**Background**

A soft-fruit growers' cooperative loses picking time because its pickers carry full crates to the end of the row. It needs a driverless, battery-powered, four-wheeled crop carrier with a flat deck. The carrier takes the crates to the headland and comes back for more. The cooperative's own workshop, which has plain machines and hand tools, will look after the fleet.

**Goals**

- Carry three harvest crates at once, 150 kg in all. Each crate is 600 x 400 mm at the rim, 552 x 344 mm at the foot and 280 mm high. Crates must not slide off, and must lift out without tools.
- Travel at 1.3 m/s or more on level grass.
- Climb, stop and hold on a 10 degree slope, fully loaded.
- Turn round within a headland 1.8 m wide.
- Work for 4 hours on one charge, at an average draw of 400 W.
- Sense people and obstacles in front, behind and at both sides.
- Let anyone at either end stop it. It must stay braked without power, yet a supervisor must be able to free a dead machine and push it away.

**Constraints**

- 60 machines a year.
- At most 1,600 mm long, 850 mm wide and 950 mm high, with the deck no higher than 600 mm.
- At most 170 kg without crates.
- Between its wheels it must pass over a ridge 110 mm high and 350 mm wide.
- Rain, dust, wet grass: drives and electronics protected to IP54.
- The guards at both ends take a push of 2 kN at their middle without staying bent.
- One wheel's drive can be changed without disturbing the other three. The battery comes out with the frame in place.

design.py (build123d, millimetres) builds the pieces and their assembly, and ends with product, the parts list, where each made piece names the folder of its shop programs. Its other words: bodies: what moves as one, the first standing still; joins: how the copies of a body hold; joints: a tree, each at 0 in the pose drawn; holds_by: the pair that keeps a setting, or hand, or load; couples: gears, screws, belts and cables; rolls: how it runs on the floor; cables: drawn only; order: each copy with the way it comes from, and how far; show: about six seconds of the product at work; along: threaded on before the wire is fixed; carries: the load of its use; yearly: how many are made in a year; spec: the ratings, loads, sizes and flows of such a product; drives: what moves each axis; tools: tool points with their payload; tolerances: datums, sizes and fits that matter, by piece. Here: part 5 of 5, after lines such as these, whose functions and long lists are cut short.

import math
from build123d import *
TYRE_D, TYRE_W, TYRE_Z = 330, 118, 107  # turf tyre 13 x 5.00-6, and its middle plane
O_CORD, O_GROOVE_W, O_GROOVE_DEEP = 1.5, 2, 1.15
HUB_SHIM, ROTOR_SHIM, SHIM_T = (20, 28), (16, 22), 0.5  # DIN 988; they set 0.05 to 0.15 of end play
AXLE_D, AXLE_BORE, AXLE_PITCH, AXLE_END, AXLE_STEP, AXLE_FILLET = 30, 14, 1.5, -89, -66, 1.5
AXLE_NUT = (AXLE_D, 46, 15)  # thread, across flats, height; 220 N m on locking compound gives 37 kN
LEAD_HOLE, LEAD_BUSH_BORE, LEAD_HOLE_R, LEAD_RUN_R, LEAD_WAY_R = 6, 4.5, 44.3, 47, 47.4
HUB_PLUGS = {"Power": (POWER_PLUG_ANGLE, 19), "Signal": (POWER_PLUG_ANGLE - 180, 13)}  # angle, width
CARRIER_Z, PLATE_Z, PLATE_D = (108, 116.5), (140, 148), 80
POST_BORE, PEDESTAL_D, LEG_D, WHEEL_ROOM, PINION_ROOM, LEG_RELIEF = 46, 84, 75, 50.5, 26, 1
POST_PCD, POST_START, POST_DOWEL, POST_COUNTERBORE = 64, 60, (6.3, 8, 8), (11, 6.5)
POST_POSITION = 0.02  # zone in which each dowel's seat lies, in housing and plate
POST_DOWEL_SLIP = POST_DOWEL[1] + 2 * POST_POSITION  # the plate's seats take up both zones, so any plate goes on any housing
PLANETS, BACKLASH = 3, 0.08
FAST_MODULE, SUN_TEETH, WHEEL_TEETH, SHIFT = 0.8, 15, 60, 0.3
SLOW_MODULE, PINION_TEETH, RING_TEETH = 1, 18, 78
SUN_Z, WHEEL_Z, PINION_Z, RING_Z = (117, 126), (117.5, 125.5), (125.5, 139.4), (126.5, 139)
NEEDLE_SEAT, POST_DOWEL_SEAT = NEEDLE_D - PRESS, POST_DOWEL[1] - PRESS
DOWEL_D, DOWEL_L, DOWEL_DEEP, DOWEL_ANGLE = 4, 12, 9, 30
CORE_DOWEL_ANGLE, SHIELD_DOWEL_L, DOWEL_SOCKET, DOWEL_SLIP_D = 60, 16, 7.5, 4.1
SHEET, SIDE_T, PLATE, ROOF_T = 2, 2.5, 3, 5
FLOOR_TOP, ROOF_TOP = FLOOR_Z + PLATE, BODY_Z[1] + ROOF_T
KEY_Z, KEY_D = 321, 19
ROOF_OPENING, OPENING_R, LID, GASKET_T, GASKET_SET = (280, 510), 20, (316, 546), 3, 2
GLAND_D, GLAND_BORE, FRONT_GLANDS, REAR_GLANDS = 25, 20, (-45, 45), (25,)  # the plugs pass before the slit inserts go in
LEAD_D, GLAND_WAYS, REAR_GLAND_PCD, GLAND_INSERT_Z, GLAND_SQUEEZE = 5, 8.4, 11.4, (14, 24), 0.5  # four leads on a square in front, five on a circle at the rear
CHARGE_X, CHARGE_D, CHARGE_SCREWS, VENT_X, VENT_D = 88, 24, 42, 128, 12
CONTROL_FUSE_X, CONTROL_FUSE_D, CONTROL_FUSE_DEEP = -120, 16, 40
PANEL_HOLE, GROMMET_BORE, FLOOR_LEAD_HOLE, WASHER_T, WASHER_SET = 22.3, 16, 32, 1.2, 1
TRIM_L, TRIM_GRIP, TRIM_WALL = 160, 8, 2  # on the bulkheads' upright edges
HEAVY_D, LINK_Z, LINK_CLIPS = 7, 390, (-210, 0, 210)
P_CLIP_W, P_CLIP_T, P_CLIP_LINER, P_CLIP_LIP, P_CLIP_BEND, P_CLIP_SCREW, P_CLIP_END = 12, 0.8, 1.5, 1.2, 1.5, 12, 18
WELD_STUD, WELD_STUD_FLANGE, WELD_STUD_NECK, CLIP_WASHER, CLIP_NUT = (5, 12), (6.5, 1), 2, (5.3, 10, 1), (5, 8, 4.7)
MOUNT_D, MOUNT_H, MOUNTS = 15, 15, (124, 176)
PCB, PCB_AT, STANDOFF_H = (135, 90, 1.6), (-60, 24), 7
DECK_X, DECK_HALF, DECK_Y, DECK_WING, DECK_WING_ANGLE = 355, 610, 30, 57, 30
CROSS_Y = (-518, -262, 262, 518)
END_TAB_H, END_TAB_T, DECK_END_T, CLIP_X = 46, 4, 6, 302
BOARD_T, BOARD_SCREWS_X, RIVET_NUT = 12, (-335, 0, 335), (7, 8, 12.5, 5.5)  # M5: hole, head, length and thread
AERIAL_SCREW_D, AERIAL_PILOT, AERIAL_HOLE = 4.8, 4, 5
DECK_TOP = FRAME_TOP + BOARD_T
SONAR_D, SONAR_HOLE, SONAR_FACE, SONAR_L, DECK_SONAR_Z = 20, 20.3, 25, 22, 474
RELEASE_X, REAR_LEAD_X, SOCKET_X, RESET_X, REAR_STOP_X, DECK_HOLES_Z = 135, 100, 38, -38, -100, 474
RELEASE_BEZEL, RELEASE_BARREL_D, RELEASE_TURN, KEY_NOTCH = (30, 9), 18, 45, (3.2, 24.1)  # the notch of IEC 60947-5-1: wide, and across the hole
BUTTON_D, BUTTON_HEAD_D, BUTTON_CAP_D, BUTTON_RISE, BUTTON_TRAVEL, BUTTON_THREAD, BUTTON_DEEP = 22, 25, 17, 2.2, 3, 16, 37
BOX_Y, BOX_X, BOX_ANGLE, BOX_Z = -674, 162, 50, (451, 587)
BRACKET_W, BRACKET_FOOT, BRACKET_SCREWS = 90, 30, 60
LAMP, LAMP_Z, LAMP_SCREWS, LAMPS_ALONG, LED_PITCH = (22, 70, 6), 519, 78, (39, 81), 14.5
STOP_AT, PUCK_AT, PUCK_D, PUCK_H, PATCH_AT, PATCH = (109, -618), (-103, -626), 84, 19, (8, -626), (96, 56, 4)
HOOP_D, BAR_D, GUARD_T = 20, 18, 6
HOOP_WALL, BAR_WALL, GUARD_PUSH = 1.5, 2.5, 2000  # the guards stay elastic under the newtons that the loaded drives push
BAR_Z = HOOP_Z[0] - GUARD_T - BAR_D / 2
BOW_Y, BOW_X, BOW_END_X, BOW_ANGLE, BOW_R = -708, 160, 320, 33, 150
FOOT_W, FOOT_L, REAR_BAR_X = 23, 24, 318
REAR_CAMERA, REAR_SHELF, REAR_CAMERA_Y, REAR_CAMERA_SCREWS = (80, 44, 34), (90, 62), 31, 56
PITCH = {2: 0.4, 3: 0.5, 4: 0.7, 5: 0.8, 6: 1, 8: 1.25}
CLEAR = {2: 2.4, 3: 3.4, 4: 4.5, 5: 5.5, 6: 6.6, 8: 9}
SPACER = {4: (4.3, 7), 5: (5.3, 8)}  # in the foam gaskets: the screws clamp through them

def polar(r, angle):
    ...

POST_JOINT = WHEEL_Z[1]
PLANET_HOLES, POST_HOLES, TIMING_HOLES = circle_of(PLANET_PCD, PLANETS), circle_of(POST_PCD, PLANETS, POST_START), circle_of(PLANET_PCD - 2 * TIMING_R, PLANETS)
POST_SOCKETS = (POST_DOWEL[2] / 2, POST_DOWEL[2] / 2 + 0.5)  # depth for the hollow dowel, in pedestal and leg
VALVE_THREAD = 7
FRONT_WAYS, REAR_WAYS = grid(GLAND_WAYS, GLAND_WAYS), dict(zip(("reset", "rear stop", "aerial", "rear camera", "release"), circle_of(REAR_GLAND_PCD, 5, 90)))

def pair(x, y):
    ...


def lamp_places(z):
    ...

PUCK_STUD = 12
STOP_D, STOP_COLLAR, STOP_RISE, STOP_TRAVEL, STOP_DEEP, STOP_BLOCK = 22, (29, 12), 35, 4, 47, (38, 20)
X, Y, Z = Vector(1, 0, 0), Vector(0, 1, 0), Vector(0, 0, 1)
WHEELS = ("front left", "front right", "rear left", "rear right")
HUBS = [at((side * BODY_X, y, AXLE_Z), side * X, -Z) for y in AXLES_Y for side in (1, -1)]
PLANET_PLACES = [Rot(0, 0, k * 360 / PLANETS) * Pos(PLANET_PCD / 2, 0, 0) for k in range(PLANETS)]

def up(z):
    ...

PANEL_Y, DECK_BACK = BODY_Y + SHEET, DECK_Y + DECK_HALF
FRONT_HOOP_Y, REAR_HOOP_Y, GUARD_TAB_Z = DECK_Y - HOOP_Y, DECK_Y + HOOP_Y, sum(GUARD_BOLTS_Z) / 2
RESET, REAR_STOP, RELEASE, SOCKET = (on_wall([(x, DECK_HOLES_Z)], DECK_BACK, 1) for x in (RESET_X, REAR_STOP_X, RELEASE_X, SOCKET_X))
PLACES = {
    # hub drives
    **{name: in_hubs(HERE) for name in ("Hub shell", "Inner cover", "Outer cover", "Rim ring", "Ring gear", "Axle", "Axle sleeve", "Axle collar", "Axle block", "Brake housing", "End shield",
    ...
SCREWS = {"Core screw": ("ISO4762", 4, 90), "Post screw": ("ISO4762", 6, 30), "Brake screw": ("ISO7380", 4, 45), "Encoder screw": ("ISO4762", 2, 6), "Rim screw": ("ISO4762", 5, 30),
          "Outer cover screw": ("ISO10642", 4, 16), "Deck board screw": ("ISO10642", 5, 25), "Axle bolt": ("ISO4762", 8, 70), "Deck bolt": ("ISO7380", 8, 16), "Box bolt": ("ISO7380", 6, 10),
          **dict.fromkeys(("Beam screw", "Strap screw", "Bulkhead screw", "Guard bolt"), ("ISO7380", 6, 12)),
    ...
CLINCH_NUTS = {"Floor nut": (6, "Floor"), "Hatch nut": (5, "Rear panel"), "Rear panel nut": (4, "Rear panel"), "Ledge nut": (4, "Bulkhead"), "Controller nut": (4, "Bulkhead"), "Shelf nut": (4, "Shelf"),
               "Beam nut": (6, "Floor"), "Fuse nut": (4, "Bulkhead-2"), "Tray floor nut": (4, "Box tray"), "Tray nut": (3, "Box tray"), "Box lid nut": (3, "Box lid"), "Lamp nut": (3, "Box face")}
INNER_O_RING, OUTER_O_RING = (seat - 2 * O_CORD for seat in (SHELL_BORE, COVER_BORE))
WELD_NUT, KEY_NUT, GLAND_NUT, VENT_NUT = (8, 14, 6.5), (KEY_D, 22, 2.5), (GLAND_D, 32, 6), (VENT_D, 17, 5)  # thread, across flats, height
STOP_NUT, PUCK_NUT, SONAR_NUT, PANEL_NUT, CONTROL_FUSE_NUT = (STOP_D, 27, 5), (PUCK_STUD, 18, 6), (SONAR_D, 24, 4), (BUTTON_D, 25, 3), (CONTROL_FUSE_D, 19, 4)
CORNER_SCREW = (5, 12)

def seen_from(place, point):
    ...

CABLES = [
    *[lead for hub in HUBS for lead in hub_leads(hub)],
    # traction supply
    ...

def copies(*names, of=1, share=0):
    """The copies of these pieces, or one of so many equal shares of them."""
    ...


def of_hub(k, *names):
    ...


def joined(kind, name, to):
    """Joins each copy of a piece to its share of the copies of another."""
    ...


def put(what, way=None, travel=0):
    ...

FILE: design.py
def group(name, way, travel, *steps):
    """Builds something aside, then puts it in."""
    return [{"group": name, "steps": flat(steps)}, put("@" + name, way, travel)]


def flat(steps):
    return [s for step in steps for s in (step if isinstance(step, list) else [step])]


def one_by_one(name, travel):
    """Each copy comes along its own axis."""
    return [put(copy, seen_from(place, Z) - place.position, travel) for copy, place in zip(copies(name), PLACES[name])]


def drive_order(k):
    name, out = WHEELS[k], seen_from(HUBS[k], Z) - HUBS[k].position

    def fit(pieces, way=None, travel=0):
        return put(of_hub(k, *pieces.split(", ")), way, travel)

    def rotor_bearing(n, way, travel):
        return put([of_hub(k, f"Rotor bearing {ring} ring")[n] for ring in ("inner", "outer")], way, travel)

    return group(
        f"{name} drive", out, 130,
        fit("Stator housing"), fit("Housing needle bearing", out, 20), fit("Post dowel", out, 10), fit("Motor stator, Motor windings, Motor sensor board", -out, 45),
        group(f"{name} rotor", -out, 70, fit("Sun shaft"), rotor_bearing(1, -out, 70), fit("Rotor hub", -out, 65), fit("Motor magnets", out, 50), fit("Encoder ring", -out, 35)),
        group(f"{name} shield", -out, 40, fit("End shield"), fit("Shield dowel", out, 14), fit("Lead bush", -out, 12), fit("Rotor shim", out, 10), rotor_bearing(0, out, 10),
              fit("Encoder reader", out, 10), fit("Encoder screw", out, 12)),
        fit("Outer circlip", -out, 25), fit("Brake key", -Z, 60), fit("Brake hub", -out, 25), fit("Inner circlip", -out, 5),
        fit("Brake body, Brake plate, Brake disc", -out, 25), fit("Brake washer", -out, 5), fit("Brake screw", -out, 50), fit("Brake housing", -out, 45),
        *[fit(f"{kind} socket, {kind} plug", -out, 35) for kind in HUB_PLUGS],  # plugged in the open, with the wheel lead through the axle, then laid in their pockets
        group(f"{name} axle stub", -out, 10, fit("Axle"), fit("Axle dowel", out, 12)), fit("Core screw", out, 105), fit("Axle collar", -out, 115),
        group(f"{name} inner cover", -out, 125, fit("Inner cover"), fit("Shaft seal", out, 25), fit("Axle bearing inner ring, Axle bearing outer ring", out, 16), fit("Inner O-ring", out, 8)),
        fit("Axle sleeve", -out, 105), fit("Hub shell", out, 125), fit("Inner cover screw", -out, 20), fit("Ring dowel", out, 25), fit("Inner thrust washer", out, 40),
        *[group(f"{name} planet {n + 1}", out, 40, put(pinion), put(wheel, -out, 20)) for n, (pinion, wheel) in enumerate(zip(of_hub(k, "Planet pinion"), of_hub(k, "Planet wheel")))],
        fit("Outer thrust washer", out, 15), group(f"{name} ring", out, 30, fit("Ring gear"), fit("Ring O-ring", -out, 5), fit("Outer O-ring", out, 5)),
        group(f"{name} carrier plate", out, 30, fit("Carrier plate"), fit("Plate needle bearing", -out, 25)), fit("Post screw", out, 55), fit("Hub shim", out, 15),
        group(f"{name} outer cover", out, 30, fit("Outer cover"), fit("Cover bearing inner ring, Cover bearing outer ring", -out, 30)),
        fit("Outer cover screw", out, 45), fit("Tyre valve", out, 45), fit("Tyre", out, 125), fit("Rim ring", out, 30), fit("Rim screw", out, 55),
        fit("Axle key", -Z, 170), fit("Axle block", -out, 90), fit("Axle nut", -out, 30), fit("Axle seal", -out, 15))


def half(k, *names):
    return copies(*names, of=2, share=k)


LID_TILT, SIDES = 8, (("left", X), ("right", -X))
ORDER = flat([
    # the body is welded and coated
    put("Floor"), put("Floor nut", -Z, 10), put("Beam nut", Z, 10), put("Axle doubler", Z, 20), put("Battery tray", Z, 30),
    *[group(f"{side} side panel", way, 80, put(f"Side panel-{k + 1}"), put(half(k, "Weld stud"), -way, 15)) for k, (side, way) in enumerate(SIDES)], put("Front panel", -Y, 20),
    group("rear panel", Y, 20, put("Rear panel"), put(copies("Hatch nut", "Rear panel nut"), -Y, 10)),
    group("roof", Z, 20, put("Roof"), put("Weld nut", -Z, 10)),
    *[one_by_one(name, 10) for name in ("Key switch seal", "Gland seal", "Vent seal", "Control fuse seal")],
    put("Key switch", -Y, 40), one_by_one("Cable gland", 15), put("Vent", Y, 15), put("Control fuse", Y, 50),
    *[{"put": nuts, "path": [[0, way * 105, 0], [0, 0, 160]]}
      for nuts, way in ((copies("Key switch nut"), 1), (copies("Gland nut")[:2], 1), (copies("Gland nut")[2:] + copies("Vent nut", "Control fuse nut"), -1))],
    put(copies("Isolator gasket", "Socket gasket"), Y, 10), put("Flange spacer", Y, 10), put("Isolator", Y, 55), put("Charge socket", Y, 40), put("Rear panel screw", Y, 15),
    # the heavy cables are clipped into the empty body
    *[{"put": pieces, "path": [[*(-100 * way)], [0, 0, 260]]} for k, (_, way) in enumerate(SIDES)
      for pieces in (*zip(half(k, "P-clip band"), half(k, "P-clip liner")), half(k, "Clip washer"), half(k, "Clip nut"))],
    # the beams go under the body; each drive then slides in by itself, plug first, and comes out the same way
    put("Axle beam", -Z, 30), put("Beam screw", -Z, 80),
    *[step for k in range(len(HUBS)) for step in drive_order(k)], put("Axle bolt", -Z, 80), put("Reflector", -Y, 30),
    *[{"put": copies("Floor grommet")[k::2], "path": [[0, 0, 30], [0, way * 70, 0], [0, 0, 260]]} for k, way in enumerate((1, -1))],
    # controllers, through the roof
    *[group(f"{end} bulkhead", Z, 270, put(f"Bulkhead-{k + 1}"), put(half(k, "Ledge nut"), -Z, 10), put(half(k, "Controller nut"), -way, 10),
            *[put(trim, side * Z.cross(way), 15) for trim, side in zip(half(k, "Edge trim"), (-1, 1))],
            put(f"Motor controller-{k + 1}", way, 40), put(half(k, "Controller screw"), way, 60), *more)
      for k, (end, way, more) in enumerate((("front", -Y, []), ("rear", Y, [put("Fuse nut", -Y, 10), put("Main fuse", Y, 40), put("Fuse screw", Y, 60)])))],
    put("Bulkhead screw", Z, 270), put("Rubber mount", Z, 95),
    put("Hatch gasket", Y, 30), put("Hatch spacer", Y, 30), put("Hatch", Y, 30), put("Hatch screw", Y, 30), put("Lid gasket", Z, 10), put("Lid spacer", Z, 10),
    group("deck frame", Z, 30, put("Bearer-1"), put("Cross member", Z, 20), put("Bearer-2", -Z, 30), put(half(0, "End tab"), X, 10), put(half(1, "End tab"), -X, 10),
          put("Deck end-1", -Y, 30), put("Deck end-2", Y, 30), put("Deck tie", -Z, 55), put("Rivet nut", Z, 20), put("Cable clip", -Z, 30)),
    put("Deck bolt", Z, 70),
    # battery, shelf and lid pass the middle bay of the deck frame, so they are changed with only the deck board off
    put("Battery", Z, 320), group("strap", Z, 320, put("Battery strap"), put("Battery pad", -Z, 10)), put("Strap screw", Z, 320),
    group("shelf", Z, 125, put("Shelf"), put(copies("Standoff", "Shelf nut"), -Z, 15), put(copies("Control unit", "Converter 12 V", "Converter 24 V", "Safety relay", "Contactor"), Z, 20),
          put("Shelf screw", Z, 60), put("Stop board", Z, 50), put("Stop board screw", Z, 50)),
    put("Mount screw", Z, 125),
    {"put": copies("Body lid"), "turn": {"at": [0, -LID[1] / 2, ROOF_TOP + GASKET_SET], "axis": [1, 0, 0], "angle": LID_TILT}, "path": [[0, *[round(v, 2) for v in polar(70, LID_TILT)]], [0, 0, 60]]},
    put("Lid screw", Z, 60),
    # deck
    *[step for k, (side, way) in enumerate(SIDES) for step in (
        group(f"{side} deck side", way, 70, put(f"Deck side-{k + 1}"), *[one_by_one(name, 25)[3 * k:3 * k + 3] for name in ("Deck sonar", "Deck sonar nut")]), put(half(k, "Deck side screw"), way, 15))],
    put(copies("Reset button body", "Reset button cap"), Y, 50), put("Release socket", Y, 50), put("Panel nut", -Y, 40), put("Rear sonar", Y, 30), put("Rear sonar nut", -Y, 20),
    put(copies("Rear stop collar", "Rear stop head"), Y, 20), put(copies("Release switch collar", "Release switch barrel"), Y, 20), put("Switch nut", -Y, 15),
    {"put": copies("Rear stop contacts", "Release switch contacts"), "path": [[0, -5, 0], [0, 0, 60]]},
    put("Rear grommet", Y, 10), put("Stick aerial", -Z, 30), put("Aerial screw", -Z, 20), put("Deck board", Z, 20), put("Deck board screw", Z, 30),
    group("crate rails", Z, 30, put("End rail-1"), put("Rail corner-1", X, 20), put("Rail corner-2", -X, 20), put("Side rail", Y, 20),
          group("rear rail", Y, 20, put("End rail-2"), put("Rail corner-3", -X, 20), put("Rail corner-4", X, 20)), one_by_one("Corner screw", 30)),
    put("Rail screw", Z, 40),
    # sensor box
    group("box tray", -Y, 20, put("Box tray"), one_by_one("Tray nut", 5), put("Tray floor nut", -Z, 5)),
    put("Box bolt", -Y, 20), put("Loom grommet", -Y, 15), put("Sensor junction", Z, 140), put("Junction screw", Z, 145),
    group("camera", Z, 140, put("Camera bracket"), put(copies("Stereo camera", "Camera lens"), -Y, 10), put("Camera screw", Y, 35)), put("Bracket screw", Z, 145),
    group("box face", -Y, 100, put("Box face"), one_by_one("Lamp nut", 5), put("Box sonar", -Y, 30), put("Box sonar nut", Y, 25),
          *[put(copies("Lamp base", "Lamp lens", of=4, share=k), seen_from(place, Z) - place.position, 20) for k, place in enumerate(lamp_places(LAMP_Z))], one_by_one("Lamp screw", 20)),
    group("box lid", Z, 55, put("Box lid"), one_by_one("Box lid nut", 5), put(copies("Stop button collar", "Stop button head"), Z, 20), put("Stop button nut", -Z, 20), put("Stop button contacts", -Z, 10),
          put("Satellite antenna", Z, 20), put("Antenna nut", -Z, 20), put("Lid grommet", Z, 10), put("Patch antenna", Z, 10)),
    one_by_one("Box face screw", 12), put("Box back screw", Y, 12),
    # guards and mast
    group("front guard", -Z, 130, put("Bumper bow"), put(half(0, "Guard foot"), Z, 10), put("Front hoop", Z, 10), put(half(0, "Guard tab"), Y, 10), put("Mast plate", -Y, 10),
          one_by_one("Hoop plug", 15), one_by_one("Bow plug", 15)),
    put(half(0, "Guard bolt"), -Y, 45), put("Radio mast", -Y, 60), put("Mast clamp", -Y, 60), put("Clamp screw", -Y, 50),
    group("rear guard", Y, 30, put("Rear bar"), put("Bar stay", -Y, 15), put(half(1, "Guard foot"), Z, 10), put("Rear hoop", Z, 10), put(half(1, "Guard tab"), -Y, 10), put("Camera shelf", Z, 10), one_by_one("Bar plug", 15),
          put("Rear camera", Z, 10), put("Rear camera screw", -Z, 15)),

    put(half(1, "Guard bolt"), Y, 50), one_by_one("Gland insert", 20), one_by_one("Rear gland insert", 20), put(copies("Green crate", "Grey crate"), Z, 100),
])

BLUE_COAT, BLACK_COAT = "#141c66 paint", "#17181a paint"
STEEL, STRONG_STEEL, SHEET_ALUMINIUM = "mild steel S235", "structural steel S355", "aluminium 5052-H32"
MADE = {
    ("aluminium 6061-T6", "#202124 anodised aluminium"): ("Hub shell", "Inner cover", "Outer cover", "Rim ring", "Axle block"),
    ("aluminium 6061-T6", "aluminium"): ("Brake housing", "Stator housing"),
    ("aluminium 7075-T6", "aluminium"): ("Carrier plate", "Rotor hub"),
    ("alloy steel 42CrMo4", "zinc steel"): ("Axle", "Ring gear"),
    ("steel C45", "steel"): ("End shield", "Axle collar"),
    ("case-hardening steel 16MnCr5", "steel"): ("Sun shaft", "Planet pinion", "Planet wheel"),
    (STEEL, BLUE_COAT): ("Floor", "Axle doubler", "Battery tray", "Side panel", "Front panel", "Rear panel", "Roof", "Body lid", "Hatch", "Bearer", "Cross member", "End tab", "Deck side", "Deck tie"),
    (STRONG_STEEL, BLUE_COAT): ("Deck end",),
    (STEEL, BLACK_COAT): ("Axle beam", "Battery strap"),
    ("stainless steel 420", "stainless steel"): ("Axle sleeve",),
    (STRONG_STEEL, BLACK_COAT): ("Front hoop", "Rear hoop", "Bumper bow", "Rear bar", "Guard foot", "Guard tab", "Mast plate", "Camera shelf", "Bar stay"),
    (SHEET_ALUMINIUM, BLUE_COAT): ("Box tray", "Box face", "Box lid"),
    (SHEET_ALUMINIUM, "aluminium"): ("Bulkhead", "Shelf", "Camera bracket"),
    ("aluminium 6063-T6", "#17181a anodised aluminium"): ("Side rail", "End rail"),
    ("foam", "black foam"): ("Lid gasket", "Hatch gasket", "Isolator gasket", "Socket gasket", "Battery pad"),
    ("plywood", "#6e3222 paint"): ("Deck board",),
    ("PA12", "#d8d8d0 plastic"): ("Mast clamp",),
    ("FR4", "green"): ("Stop board",),
}


def unit(bought, material, finish, grams, *threads):
    return {"bought": bought, "material": material, "finish": finish, "grams": grams, **({"threads": list(threads)} if threads else {})}


def thread(male, d, start, end, pitch=0, place=(0, 0)):
    return {"male": male, "d": d, "pitch": pitch or PITCH[d], "from": [*place, start], "to": [*place, end]}


def lock_nut(bought, material, finish, grams, sizes, pitch):
    return unit(bought, material, finish, grams, thread(False, sizes[0], 0, sizes[2], pitch))


MOTOR, BRAKE = "frameless torque motor 100 x 15, bore 62, 2.4 N m, Hall sensors, flying leads", "spring-applied brake 4 N m, 24 V, bore 10, 87 x 36.3"  # the brake is ordered with the 10 mm hub
CONNECTORS = {"Power": ("keyed crimp connector pair, 3 x 20 A (40 A peak) and 2 x 3 A, latching, 125 C", 3.5), "Signal": ("keyed crimp connector pair, 12 x 1 A, latching, 125 C", 1.2)}
ENCODER, STEREO = "off-axis magnetic ring encoder 5 V, 4096 counts with index, 60 x 34", "stereo camera, 120 mm base, 5 V 2 W, USB 3, IP66"
LAMP_NAME, STOP_NAME = "LED marker lamp 24 V 3.6 W, four LEDs, IP67", "emergency stop button 22 mm, 40 mm head, twist release, 2 NC, sealed contacts"
BUTTON_NAME, RELEASE_NAME = "panel push button 22 mm, momentary, flush, 5 A, IP67", "key switch 22 mm, spring return, 2 NO, sealed contacts, IP65"
P_CLIP_NAME = f"rubber-lined P-clip {HEAVY_D} x {P_CLIP_W}, hole {CLEAR[6]}, DIN 3016"
BLACK_SCREWS = ("Box face screw", "Box back screw", "Deck side screw")
CRATE = {**unit("stack-and-nest harvest crate 600 x 400 x 280", "PP", "#55d020 plastic", 2100), "prop": True}
BOUGHT = {
    **{name: {"bought": f"{head} M{d}x{long}", "finish": "#1c1c1e zinc steel" if name in BLACK_SCREWS else "zinc steel"} for name, (head, d, long) in SCREWS.items()},
    **{f"Cover bearing {ring} ring": unit("deep-groove ball bearing 6004 C3, 20 x 42 x 12, 9.95 kN", "bearing steel 100Cr6", "bright steel", grams) for ring, grams in (("inner", 22), ("outer", 47))},
    **{f"Rotor bearing {ring} ring": {"bought": "BEARING 6900"} for ring in ("inner", "outer")},
    **{f"Axle bearing {ring} ring": unit("deep-groove ball bearing 16006 C3, 30 x 55 x 9, 11.9 kN", "bearing steel 100Cr6", "bright steel", grams) for ring, grams in (("inner", 28), ("outer", 57))},
    **dict.fromkeys(("Inner thrust washer", "Outer thrust washer"), unit("thrust washer 8 x 14 x 0.5, hardened", "spring steel", "bright steel", 0.4)),
    "Post dowel": unit("hollow dowel 8 x 8, bore 6.3, hardened", "hardened steel", "bright steel", 1.2),
    **dict.fromkeys(("Housing needle bearing", "Plate needle bearing"), unit("closed needle bearing BK0808, 8 x 12 x 8", "bearing steel 100Cr6", "bright steel", 3)),
    **{name: {"bought": f"CLINCH M{d}"} for name, (d, _) in CLINCH_NUTS.items()},
    **{name: unit(f"round spacer M{d} x {GASKET_SET}, plain, outside {SPACER[d][1]}", "stainless steel 304", "stainless steel", 0.4) for name, d in (("Lid spacer", 5), ("Hatch spacer", 5), ("Flange spacer", 4))},
    **{name: unit(f"shim ring {bore} x {outside} x {SHIM_T}, steel, DIN 988", "steel DC01", "bright steel", grams) for name, (bore, outside), grams in (("Hub shim", HUB_SHIM, 1.2), ("Rotor shim", ROTOR_SHIM, 0.7))},
    **dict.fromkeys(("Deck sonar", "Box sonar", "Rear sonar"), unit("ultrasonic distance sensor 12 V, M20 x 1, bus, IP67", "PBT", "black plastic", 14, thread(True, SONAR_D, 0, 2 - SONAR_L, 1))),
    **dict.fromkeys(("Deck sonar nut", "Box sonar nut", "Rear sonar nut"), lock_nut("panel nut M20 x 1", "PA6", "black plastic", 1, SONAR_NUT, 1)),
    **dict.fromkeys(("Bow plug", "Bar plug"), unit(f"ribbed tube plug for {BAR_D} x {BAR_WALL} tube", "LDPE", "black plastic", 2)),
    **{name: unit(f"split rubber grommet for a 22 mm hole, 22 x 16, {panel} mm panel", "rubber EPDM", "black rubber", 2.5) for name, panel in (("Loom grommet", SHEET + DECK_END_T), ("Rear grommet", DECK_END_T))},
    "Lid grommet": unit("split rubber grommet for a 12 mm hole, 12 x 5, 2 mm panel", "rubber EPDM", "black rubber", 0.9),
    "Floor grommet": unit("split sealing grommet for a 32 mm hole, cable 11 to 13 mm, IP65", "rubber EPDM", "black rubber", 6),
    "Axle seal": unit("sealing sleeve for a 14 mm bore and 12 mm cable", "silicone", "black rubber", 0.9),
    "Cable clip": unit("self-adhesive cable clip 19 x 19", "PA6", "black plastic", 1),
    "P-clip band": {**unit(P_CLIP_NAME, "steel DC01", "zinc steel", 4.4), "flexible": True},
    "P-clip liner": unit(P_CLIP_NAME, "rubber EPDM", "black rubber", 0.7),
    "Weld stud": unit("weld stud ISO 13918 PT M5 x 12, steel 4.8", STEEL, "steel", 1.6, thread(True, WELD_STUD[0], WELD_STUD[1], WELD_STUD_NECK)),
    "Clip washer": {"bought": "ISO7089 M5"},
    "Clip nut": {"bought": "ISO7040 M5"},
    "Edge trim": unit(f"clip-on edge trim for {PLATE} mm sheet, with steel clips, {TRIM_L} long", "rubber EPDM", "black rubber", 11),
    "Tyre valve": unit("Schrader tyre valve, M5 foot with its seal, long stem, with core and cap", "brass", "nickel", 9, thread(True, 5, 0, -VALVE_THREAD)),
    **{name: unit(f"flat sealing washer {d} x {d + 4} x {WASHER_T}", "rubber EPDM", "black rubber", 0.2) for name, d in (("Key switch seal", KEY_D), ("Gland seal", GLAND_D), ("Vent seal", VENT_D), ("Control fuse seal", CONTROL_FUSE_D))},
    "Tyre": unit("tubeless turf tyre 13 x 5.00-6, 4 ply, 200 kg at 1.4 bar", "rubber", "#1b1b1d rubber", 2500),
    "Motor stator": unit(MOTOR, "laminated silicon steel", "steel", 254.6),
    "Motor windings": unit(MOTOR, "copper, potted", "copper", 250.5),
    "Motor magnets": unit(MOTOR, "steel ring with neodymium magnets", "nickel", 177),
    "Motor sensor board": unit(MOTOR, "copper wire in ptfe, glass-epoxy board", "green", 4.2),
    "Brake body": unit(BRAKE, STEEL, "zinc steel", 613),
    "Brake plate": unit(BRAKE, STEEL, "nitrided grey steel", 207),
    "Brake disc": unit(BRAKE, "aluminium disc with linings", "black linings", 38),
    "Brake hub": unit(BRAKE, "sintered steel", "steel", 42),
    **dict.fromkeys(("Outer circlip", "Inner circlip"), {**unit("shaft circlip DIN 471 10 x 1, groove 9.6 x 1.1", "spring steel", "blackened steel", 0.43), "flexible": True}),
    **{f"{kind} {part}": unit(name, "PA6-GF30", "black plastic", grams) for kind, (name, grams) in CONNECTORS.items() for part in ("socket", "plug")},
    "Encoder reader": unit(ENCODER, "glass-epoxy board", "green", 12),
    "Encoder ring": unit(ENCODER, "steel ring with a magnetic track", "blackened steel", 13),
    "Lead bush": unit(f"sleeve grommet for a {LEAD_HOLE} mm hole, {LEAD_BUSH_BORE} bore", "silicone", "white rubber", 0.2),
    "Shaft seal": unit("rotary shaft seal 35 x 47 x 6, type AS, nbr", "rubber NBR", "black rubber", 10),
    **dict.fromkeys(("Inner O-ring", "Ring O-ring"), {"bought": f"ORING {INNER_O_RING:g}x{O_CORD}"}),
    "Outer O-ring": {"bought": f"ORING {OUTER_O_RING:g}x{O_CORD}"},
    **{name: {"bought": f"ISO2338 {DOWEL_D}x{long}"} for name, long in (("Ring dowel", DOWEL_L), ("Axle dowel", DOWEL_L), ("Shield dowel", SHIELD_DOWEL_L))},
    "Brake washer": {"bought": "ISO7089 M4"},
    "Axle key": unit("parallel key DIN6885 A 8 x 7 x 40, steel C45", "steel C45", "bright steel", 16.8),
    "Brake key": unit("parallel key DIN6885 A 3 x 3 x 14, steel C45", "steel C45", "bright steel", 0.9),
    "Axle nut": lock_nut("thin hexagon nut DIN439 M30 x 1.5, class 05", "steel C45", "zinc steel", 125, AXLE_NUT, AXLE_PITCH),
    "Reflector": unit("self-adhesive red reflector 22 x 22", "acrylic", "#b3201a plastic", 2),
    "Weld nut": lock_nut("hexagon weld nut DIN929 M8, plain", STEEL, "steel", 5, WELD_NUT, PITCH[8]),
    "Key switch": unit("key switch 19 mm, 60 V 10 A, IP65, with key", "zinc", "chrome", 45, thread(True, KEY_D, 0, -16, 1)),
    "Key switch nut": lock_nut("panel nut M19 x 1", "brass", "nickel", 2.5, KEY_NUT, 1),
    "Cable gland": unit("cable gland M25 x 1.5, clear bore 20, nylon, IP65", "PA6", "black plastic", 16, thread(True, GLAND_D, 0, -9, 1.5)),
    **{name: unit(f"slit sealing insert for an M25 gland, {len(ways)} x {LEAD_D} mm", "rubber EPDM", "black rubber", 3) for name, ways in (("Gland insert", FRONT_WAYS), ("Rear gland insert", REAR_WAYS))},
    "Gland nut": lock_nut("gland lock nut M25 x 1.5, nylon", "PA6", "black plastic", 3, GLAND_NUT, 1.5),
    "Isolator": unit("battery isolator switch 60 V 200 A, IP65", "PA6-GF30", "#c0281e plastic", 220),
    "Charge socket": unit("charge socket 60 V 20 A with cap, IP65", "PA6", "black plastic", 40),
    "Vent": unit("membrane vent M12 x 1.5, IP67", "PA6", "black plastic", 2, thread(True, VENT_D, 0, -10, 1.5)),
    "Vent nut": lock_nut("lock nut M12 x 1.5, nylon", "PA6", "black plastic", 1, VENT_NUT, 1.5),
    "Battery": unit("LiFePO4 battery 48 V 40 Ah, 100 A, with protection board, thermistor and fused charge port", "cells in a steel case", "#2b2d31 paint", 19000),
    "Motor controller": unit("dual brushless motor controller 48 V, 2 x 15 A, 2 x 40 A peak, CAN, precharge, safe torque off, ready contact, fast brake outputs with their own 24 V inlet", "aluminium case", "aluminium", 950),
    "Rubber mount": unit("rubber buffer mount 15 x 15 M4, stud 10 mm and tapped hole", "rubber", "black rubber", 7, thread(True, 4, 0, -10), thread(False, 4, MOUNT_H, MOUNT_H - 6)),
    "Control unit": unit("fanless vehicle computer 12 V 40 W with RTK receiver, inertial sensor, modem and CAN", "aluminium case", "#3a3d42 paint", 1100),
    "Converter 12 V": unit("DC-DC converter 48 V to 12 V 8 A, fused", "aluminium case", "aluminium", 230),
    "Converter 24 V": unit("DC-DC converter 48 V to 24 V 6 A, fused", "aluminium case", "aluminium", 230),
    "Main fuse": unit("bolt-down fuse 58 V 100 A in its holder", "PA6-GF30", "black plastic", 90),
    "Control fuse": unit("fuse 6.3 x 32, 80 V 10 A, in a panel holder M16 x 1, IP65", "PA6", "black plastic", 12, thread(True, CONTROL_FUSE_D, 0, -12, 1)),
    "Control fuse nut": lock_nut("panel nut M16 x 1", "PA6", "black plastic", 0.6, CONTROL_FUSE_NUT, 1),
    "Safety relay": unit("safety relay 24 V 2.5 W, three two-channel inputs with cross-short detection, monitored reset, force-guided 3 NO + 1 NC 6 A, PL e", "PA6", "#e0b81c plastic", 180),
    "Reset button body": unit(BUTTON_NAME, "stainless steel 304", "stainless steel", 28.8, thread(True, BUTTON_D, 0, -BUTTON_THREAD, 1)),
    "Reset button cap": unit(BUTTON_NAME, "stainless steel 304", "stainless steel", 4.8),
    "Release switch collar": unit(RELEASE_NAME, "zinc", "chrome", 50, thread(True, BUTTON_D, -3, -13, 1.5)),
    "Release switch barrel": unit(RELEASE_NAME, "brass", "nickel", 20),
    "Release switch contacts": unit(RELEASE_NAME, "PA6", "grey plastic", 26),
    "Release socket": unit("panel socket M22 x 1, two poles, 24 V 10 A, with cap, IP67", "PA6", "black plastic", 20, thread(True, BUTTON_D, 0, -BUTTON_THREAD, 1)),
    "Panel nut": lock_nut("panel nut M22 x 1", "brass", "nickel", 4, PANEL_NUT, 1),
    "Contactor": unit("DC contactor 60 V 150 A with mirror contact, coil 24 V 7 W", "PA6-GF30", "black plastic", 380),
    "Standoff": {"bought": f"STANDOFF M3x{PLATE + STANDOFF_H}"},
    "Rivet nut": unit("blind rivet nut M5, reduced head, sheet 0.5-3, steel", STEEL, "zinc steel", 1.64, thread(False, 5, RIVET_NUT[3] - RIVET_NUT[2], -RIVET_NUT[2])),
    "Rail corner": unit("corner connector for 20 x 20 slot 6 profile", "zinc", "aluminium", 25),
    "Corner screw": unit("thread-forming button screw M5 x 12, for slot profile", "hardened steel", "zinc steel", 2.4, thread(True, CORNER_SCREW[0], 0, -CORNER_SCREW[1], -PITCH[5])),
    "Rail screw": unit("pan-head wood screw 3 x 25, stainless", "stainless steel 304", "stainless steel", 1.2, thread(True, 3, -8, -25, -1.35)),
    "Sensor junction": unit("lamp junction box, 4 ports, 24 V 4 A, IP67", "PBT", "black plastic", 80),
    "Stereo camera": unit(STEREO, "aluminium case", "#111113 paint", 220, *[thread(False, 4, 0, 8, place=p) for p in pair(BRACKET_SCREWS, 0)]),
    "Camera lens": unit(STEREO, "glass", "#2a3140 plastic", 4),
    "Lamp base": unit(LAMP_NAME, "aluminium case", "#25262b paint", 28),
    "Lamp lens": unit(LAMP_NAME, "PC", "white plastic", 4),
    **dict.fromkeys(("Stop button collar", "Rear stop collar"), unit(STOP_NAME, "PA6", "#2a2a2c plastic", 14, thread(True, STOP_D, 0, -13, 1.5))),
    **dict.fromkeys(("Stop button head", "Rear stop head"), unit(STOP_NAME, "PA6", "#d0221c plastic", 18)),
    **dict.fromkeys(("Stop button contacts", "Rear stop contacts"), unit(STOP_NAME, "PA6", "grey plastic", 26)),
    **dict.fromkeys(("Stop button nut", "Switch nut"), lock_nut("panel nut M22 x 1.5", "PA6", "black plastic", 2, STOP_NUT, 1.5)),
    "Satellite antenna": unit("multi-band satellite antenna 84 mm, 5 V, M12 stud, IP67", "ASA", "black plastic", 170, thread(True, PUCK_STUD, 0, -12, 1)),
    "Antenna nut": {"bought": f"ISO4035 M{PUCK_STUD}x1"},
    "Patch antenna": unit("self-adhesive cellular patch antenna 96 x 56, IP67", "ASA", "#c9cacc plastic", 30),
    "Hoop plug": unit(f"ribbed tube plug for {HOOP_D} x {HOOP_WALL} tube", "LDPE", "black plastic", 2),
    "Radio mast": unit("omnidirectional antenna 2.4 and 5 GHz, 44 x 390, IP67", "glass-fibre tube", "#eeeeea plastic", 420),
    "Rear camera": unit("rear-view camera 12 V 2 W, IP67", "aluminium case", "#17181a paint", 150, *[thread(False, 4, 0, 8, place=p) for p in pair(REAR_CAMERA_SCREWS, 0)]),
    "Stick aerial": unit("stick aerial 868 MHz on a knuckle foot, for the remote control, IP67", "ASA", "black plastic", 110),
    "Aerial screw": {"bought": f"TAPPING {AERIAL_SCREW_D}x13"},
    "Green crate": CRATE,
    "Grey crate": {**CRATE, "finish": "#80858c plastic"},
}

WHEEL_PIECES = ("Hub shell", "Inner cover", "Outer cover", "Rim ring", "Ring gear", "Ring dowel", "Tyre", "Shaft seal", "Inner O-ring", "Ring O-ring", "Outer O-ring", "Tyre valve", "Axle bearing outer ring",
                "Cover bearing outer ring", "Rim screw", "Inner cover screw", "Outer cover screw")
ROTOR_PIECES = ("Sun shaft", "Rotor hub", "Motor magnets", "Encoder ring", "Rotor bearing inner ring", "Brake key", "Brake disc", "Brake hub", "Outer circlip", "Inner circlip")
PLANET_SETS = [(f"{name} planet {n + 1}", k, n, k * PLANETS + n + 1) for k, name in enumerate(WHEELS) for n in range(PLANETS)]
SLOW_RATIO, FAST_RATIO = RING_TEETH / PINION_TEETH, WHEEL_TEETH / SUN_TEETH
MOTOR_TORQUE, MOTOR_PEAK, MOTOR_RPM, GEAR_EFFICIENCY = 2.4, 6.7, 1500, 0.94
PAYLOAD = 150


def hinge(name, place):
    return {"name": name, "type": "hinge", "on": "frame", "moves": name, "at": [round(v, 3) for v in place.position], "axis": [1, 0, 0]}


def post_tolerances(seat_d, seat_z, planet_z):
    """One half of the carrier. Its dowels' seats are placed from the joint face and two planets' seats, and are cut in the same set-up as those."""
    return {"general": "ISO 2768-mK",
            "datums": [[*polar((POST_BORE + POST_PCD - POST_DOWEL[1]) / 4, POST_START), POST_JOINT], *[[x, y, planet_z] for x, y in PLANET_HOLES[:2]]],
            "features": [{"at": [x, y, seat_z], "d": seat_d, "size": "H7", "position": POST_POSITION} for x, y in POST_HOLES]}


def pressed(button, travel):
    return [{"move": {button: to}, "seconds": 0.25} for to in (travel, 0)]


product = {
    "name": "Crop transport robot",
    "yearly": 60,
    "pieces": {**{name: {"folder": name.lower().replace(" ", "_"), "material": material, "finish": finish} for (material, finish), names in MADE.items() for name in names}, **BOUGHT},
    "bodies": {"frame": ["Floor-1"], "stop button": ["Stop button head-1"], "rear stop": ["Rear stop head-1"], "reset button": ["Reset button cap-1"], "release key": ["Release switch barrel-1"],
               **{f"{name} wheel": of_hub(k, *WHEEL_PIECES) for k, name in enumerate(WHEELS)},
               **{f"{name} rotor": of_hub(k, *ROTOR_PIECES) for k, name in enumerate(WHEELS)},
               **{name: [f"Planet pinion-{number}", f"Planet wheel-{number}"] for name, _, _, number in PLANET_SETS}},
    "joins": [
        # body, deck frame and guards are MIG welded; the weld nuts are projection welded, and the studs set by a stud gun
        *[join for name in ("Axle doubler", "Battery tray", "Side panel", "Front panel", "Rear panel") for join in joined("weld", name, "Floor")],
        *joined("weld", "Axle doubler", "Side panel"),
        *[join for name in ("Roof", "Front panel", "Rear panel") for join in joined("weld", "Side panel", name)],
        *[join for name in ("Front panel", "Rear panel", "Weld nut") for join in joined("weld", name, "Roof")],
        *[join for name in ("Cross member", "Deck end") for bearer in copies("Bearer") for join in joined("weld", name, bearer)],
        *[[tab, member, "weld"] for tab, member in zip(copies("End tab"), copies("Cross member") + copies("Cross member")[::-1])],
        *[[copy, hoop, "weld"] for name in ("Guard foot", "Guard tab") for copy, hoop in zip(copies(name), copies("Front hoop", "Rear hoop", "Rear hoop"))],
        *[[foot, bar, "weld"] for foot, bar in zip(copies("Guard foot"), copies("Bumper bow", "Bumper bow", "Rear bar", "Rear bar"))],
        *[[tie, to, "weld"] for k, member in enumerate((1, len(CROSS_Y))) for tie in half(k, "Deck tie") for to in (f"Deck end-{k + 1}", f"Cross member-{member}")],
        *joined("weld", "Bar stay", "Rear bar"), *joined("weld", "Weld stud", "Side panel"),
        ["Mast plate-1", "Front hoop-1", "weld"], ["Camera shelf-1", "Rear hoop-1", "weld"],
        *[join for name, to in (*[(name, sheet) for name, (_, sheet) in CLINCH_NUTS.items()], ("Standoff", "Shelf"), ("Lead bush", "End shield"), ("Axle seal", "Axle"),
                                ("Axle dowel", "Axle"), ("Shield dowel", "End shield"), ("Post dowel", "Stator housing"), ("Gland insert", "Cable gland"), ("Rear gland insert", "Cable gland-3"),
                                ("Hoop plug", "Front hoop"), ("Bow plug", "Bumper bow"), ("Bar plug", "Rear bar"),
                                ("Tyre", "Hub shell"), ("Ring dowel", "Hub shell"), ("Shaft seal", "Inner cover"), ("Axle bearing outer ring", "Inner cover"), ("Cover bearing outer ring", "Outer cover"),
                                ("Housing needle bearing", "Stator housing"), ("Plate needle bearing", "Carrier plate"), ("Planet wheel", "Planet pinion"), ("Rotor hub", "Sun shaft"),
                                ("Rotor bearing inner ring", "Sun shaft")) for join in joined("press", name, to)],
        *[join for name, to in (("Motor stator", "Stator housing"), ("Motor magnets", "Rotor hub"), ("Encoder ring", "Rotor hub"), ("Reflector", "Axle beam-1"), ("Patch antenna", "Box lid"),
                                ("Battery pad", "Battery strap"), ("Cable clip", "Cross member")) for join in joined("glue", name, to)],
        *joined("glue", "Lamp lens", "Lamp base"),  # the lamps come potted from their maker
        *[join for kind in HUB_PLUGS for join in joined("glue", f"{kind} socket", "Brake housing")],  # a dab of silicone, which peels off for service
        *joined("crimp", "Rivet nut", "Cross member"), *joined("clamp", "Edge trim", "Bulkhead"),
        ["Radio mast-1", "Mast clamp-1", "clamp"], *joined("rests", "Green crate", "Deck board"), *joined("rests", "Grey crate", "Deck board"),
    ],
    "joints": [*[hinge(f"{name} {part}", hub * up(TYRE_Z)) for name, hub in zip(WHEELS, HUBS) for part in ("wheel", "rotor")],
               *[hinge(name, HUBS[k] * PLANET_PLACES[n] * up(sum(RING_Z) / 2)) for name, k, n, _ in PLANET_SETS],
               {"name": "stop button", "type": "slide", "on": "frame", "moves": "stop button", "at": [*STOP_AT, BOX_Z[1]], "axis": [0, 0, -1], "range": [0, STOP_TRAVEL],
                "holds_by": ["Stop button head-1", "Stop button collar-1"]},
               {"name": "rear stop", "type": "slide", "on": "frame", "moves": "rear stop", "at": [*REAR_STOP[0].position], "axis": [0, -1, 0], "range": [0, STOP_TRAVEL],
                "holds_by": ["Rear stop head-1", "Rear stop collar-1"]},
               {"name": "reset button", "type": "slide", "on": "frame", "moves": "reset button", "at": [RESET_X, DECK_BACK + BUTTON_RISE, DECK_HOLES_Z], "axis": [0, -1, 0], "range": [0, BUTTON_TRAVEL]},
               {"name": "release key", "type": "hinge", "on": "frame", "moves": "release key", "at": [RELEASE_X, DECK_BACK + RELEASE_BEZEL[1] / 2, DECK_HOLES_Z], "axis": [0, -1, 0], "range": [0, RELEASE_TURN]}],
    "couples": [*[{"follows": name, "drive": f"{WHEELS[k]} wheel", "ratio": SLOW_RATIO, "between": [f"Planet pinion-{number}", f"Ring gear-{k + 1}"]} for name, k, _, number in PLANET_SETS],
                # all three planets mesh with the sun; the couple names the first
                *[{"follows": f"{WHEELS[k]} rotor", "drive": name, "ratio": -FAST_RATIO, "between": [f"Sun shaft-{k + 1}", f"Planet wheel-{number}"]} for name, k, n, number in PLANET_SETS if n == 0]],
    "drives": [{"joint": f"{name} wheel", "by": of_hub(k, "Motor stator", "Motor magnets"), "brake": True, "speed": round(6 * MOTOR_RPM / SLOW_RATIO / FAST_RATIO),
                **{word: round(torque * SLOW_RATIO * FAST_RATIO * GEAR_EFFICIENCY) for word, torque in (("rated", MOTOR_TORQUE), ("peak", MOTOR_PEAK))}} for k, name in enumerate(WHEELS)],
    "rolls": {"along": [0, -1, 0], "wheels": [[f"{name} wheel", f"Tyre-{k + 1}"] for k, name in enumerate(WHEELS)]},
    "tools": [{"on": "Deck board-1", "at": [0, DECK_Y, DECK_TOP], "payload_kg": PAYLOAD}],
    "carries": [{"on": ["Deck board-1"], "newtons": round(9.81 * PAYLOAD)}],
    "cables": CABLES,  # a sheathed lead with several cores is one cable, and lugs and plugs are part of their units
    "order": ORDER,
    "tolerances": {"Stator housing": post_tolerances(POST_DOWEL_SEAT, POST_JOINT - POST_SOCKETS[0] / 2, sum(CARRIER_Z) / 2),
                   "Carrier plate": post_tolerances(POST_DOWEL_SLIP, POST_JOINT + POST_SOCKETS[1] / 2, sum(PLATE_Z) / 2)},
    "show": [{"light": True, "seconds": 0.5}, {"move": {"roll": 1400}, "seconds": 2.4}, *pressed("rear stop", STOP_TRAVEL), *pressed("reset button", BUTTON_TRAVEL),
             {"move": {"roll": 0}, "seconds": 2.4}, *pressed("stop button", STOP_TRAVEL)],
    "spec": {"grams": 150000, "volts": 48, "watts": 400, "run_hours": 4, "ip": 54,
             "loads": [{"on": "Bumper bow-1", "newtons": GUARD_PUSH, "way": [0, 1, 0], "at": [0, BOW_Y - BAR_D / 2, BAR_Z]},
                       {"on": "Rear bar-1", "newtons": GUARD_PUSH, "way": [0, -1, 0], "at": [0, REAR_HOOP_Y + FOOT_L + BAR_D / 2, BAR_Z]}]},
}
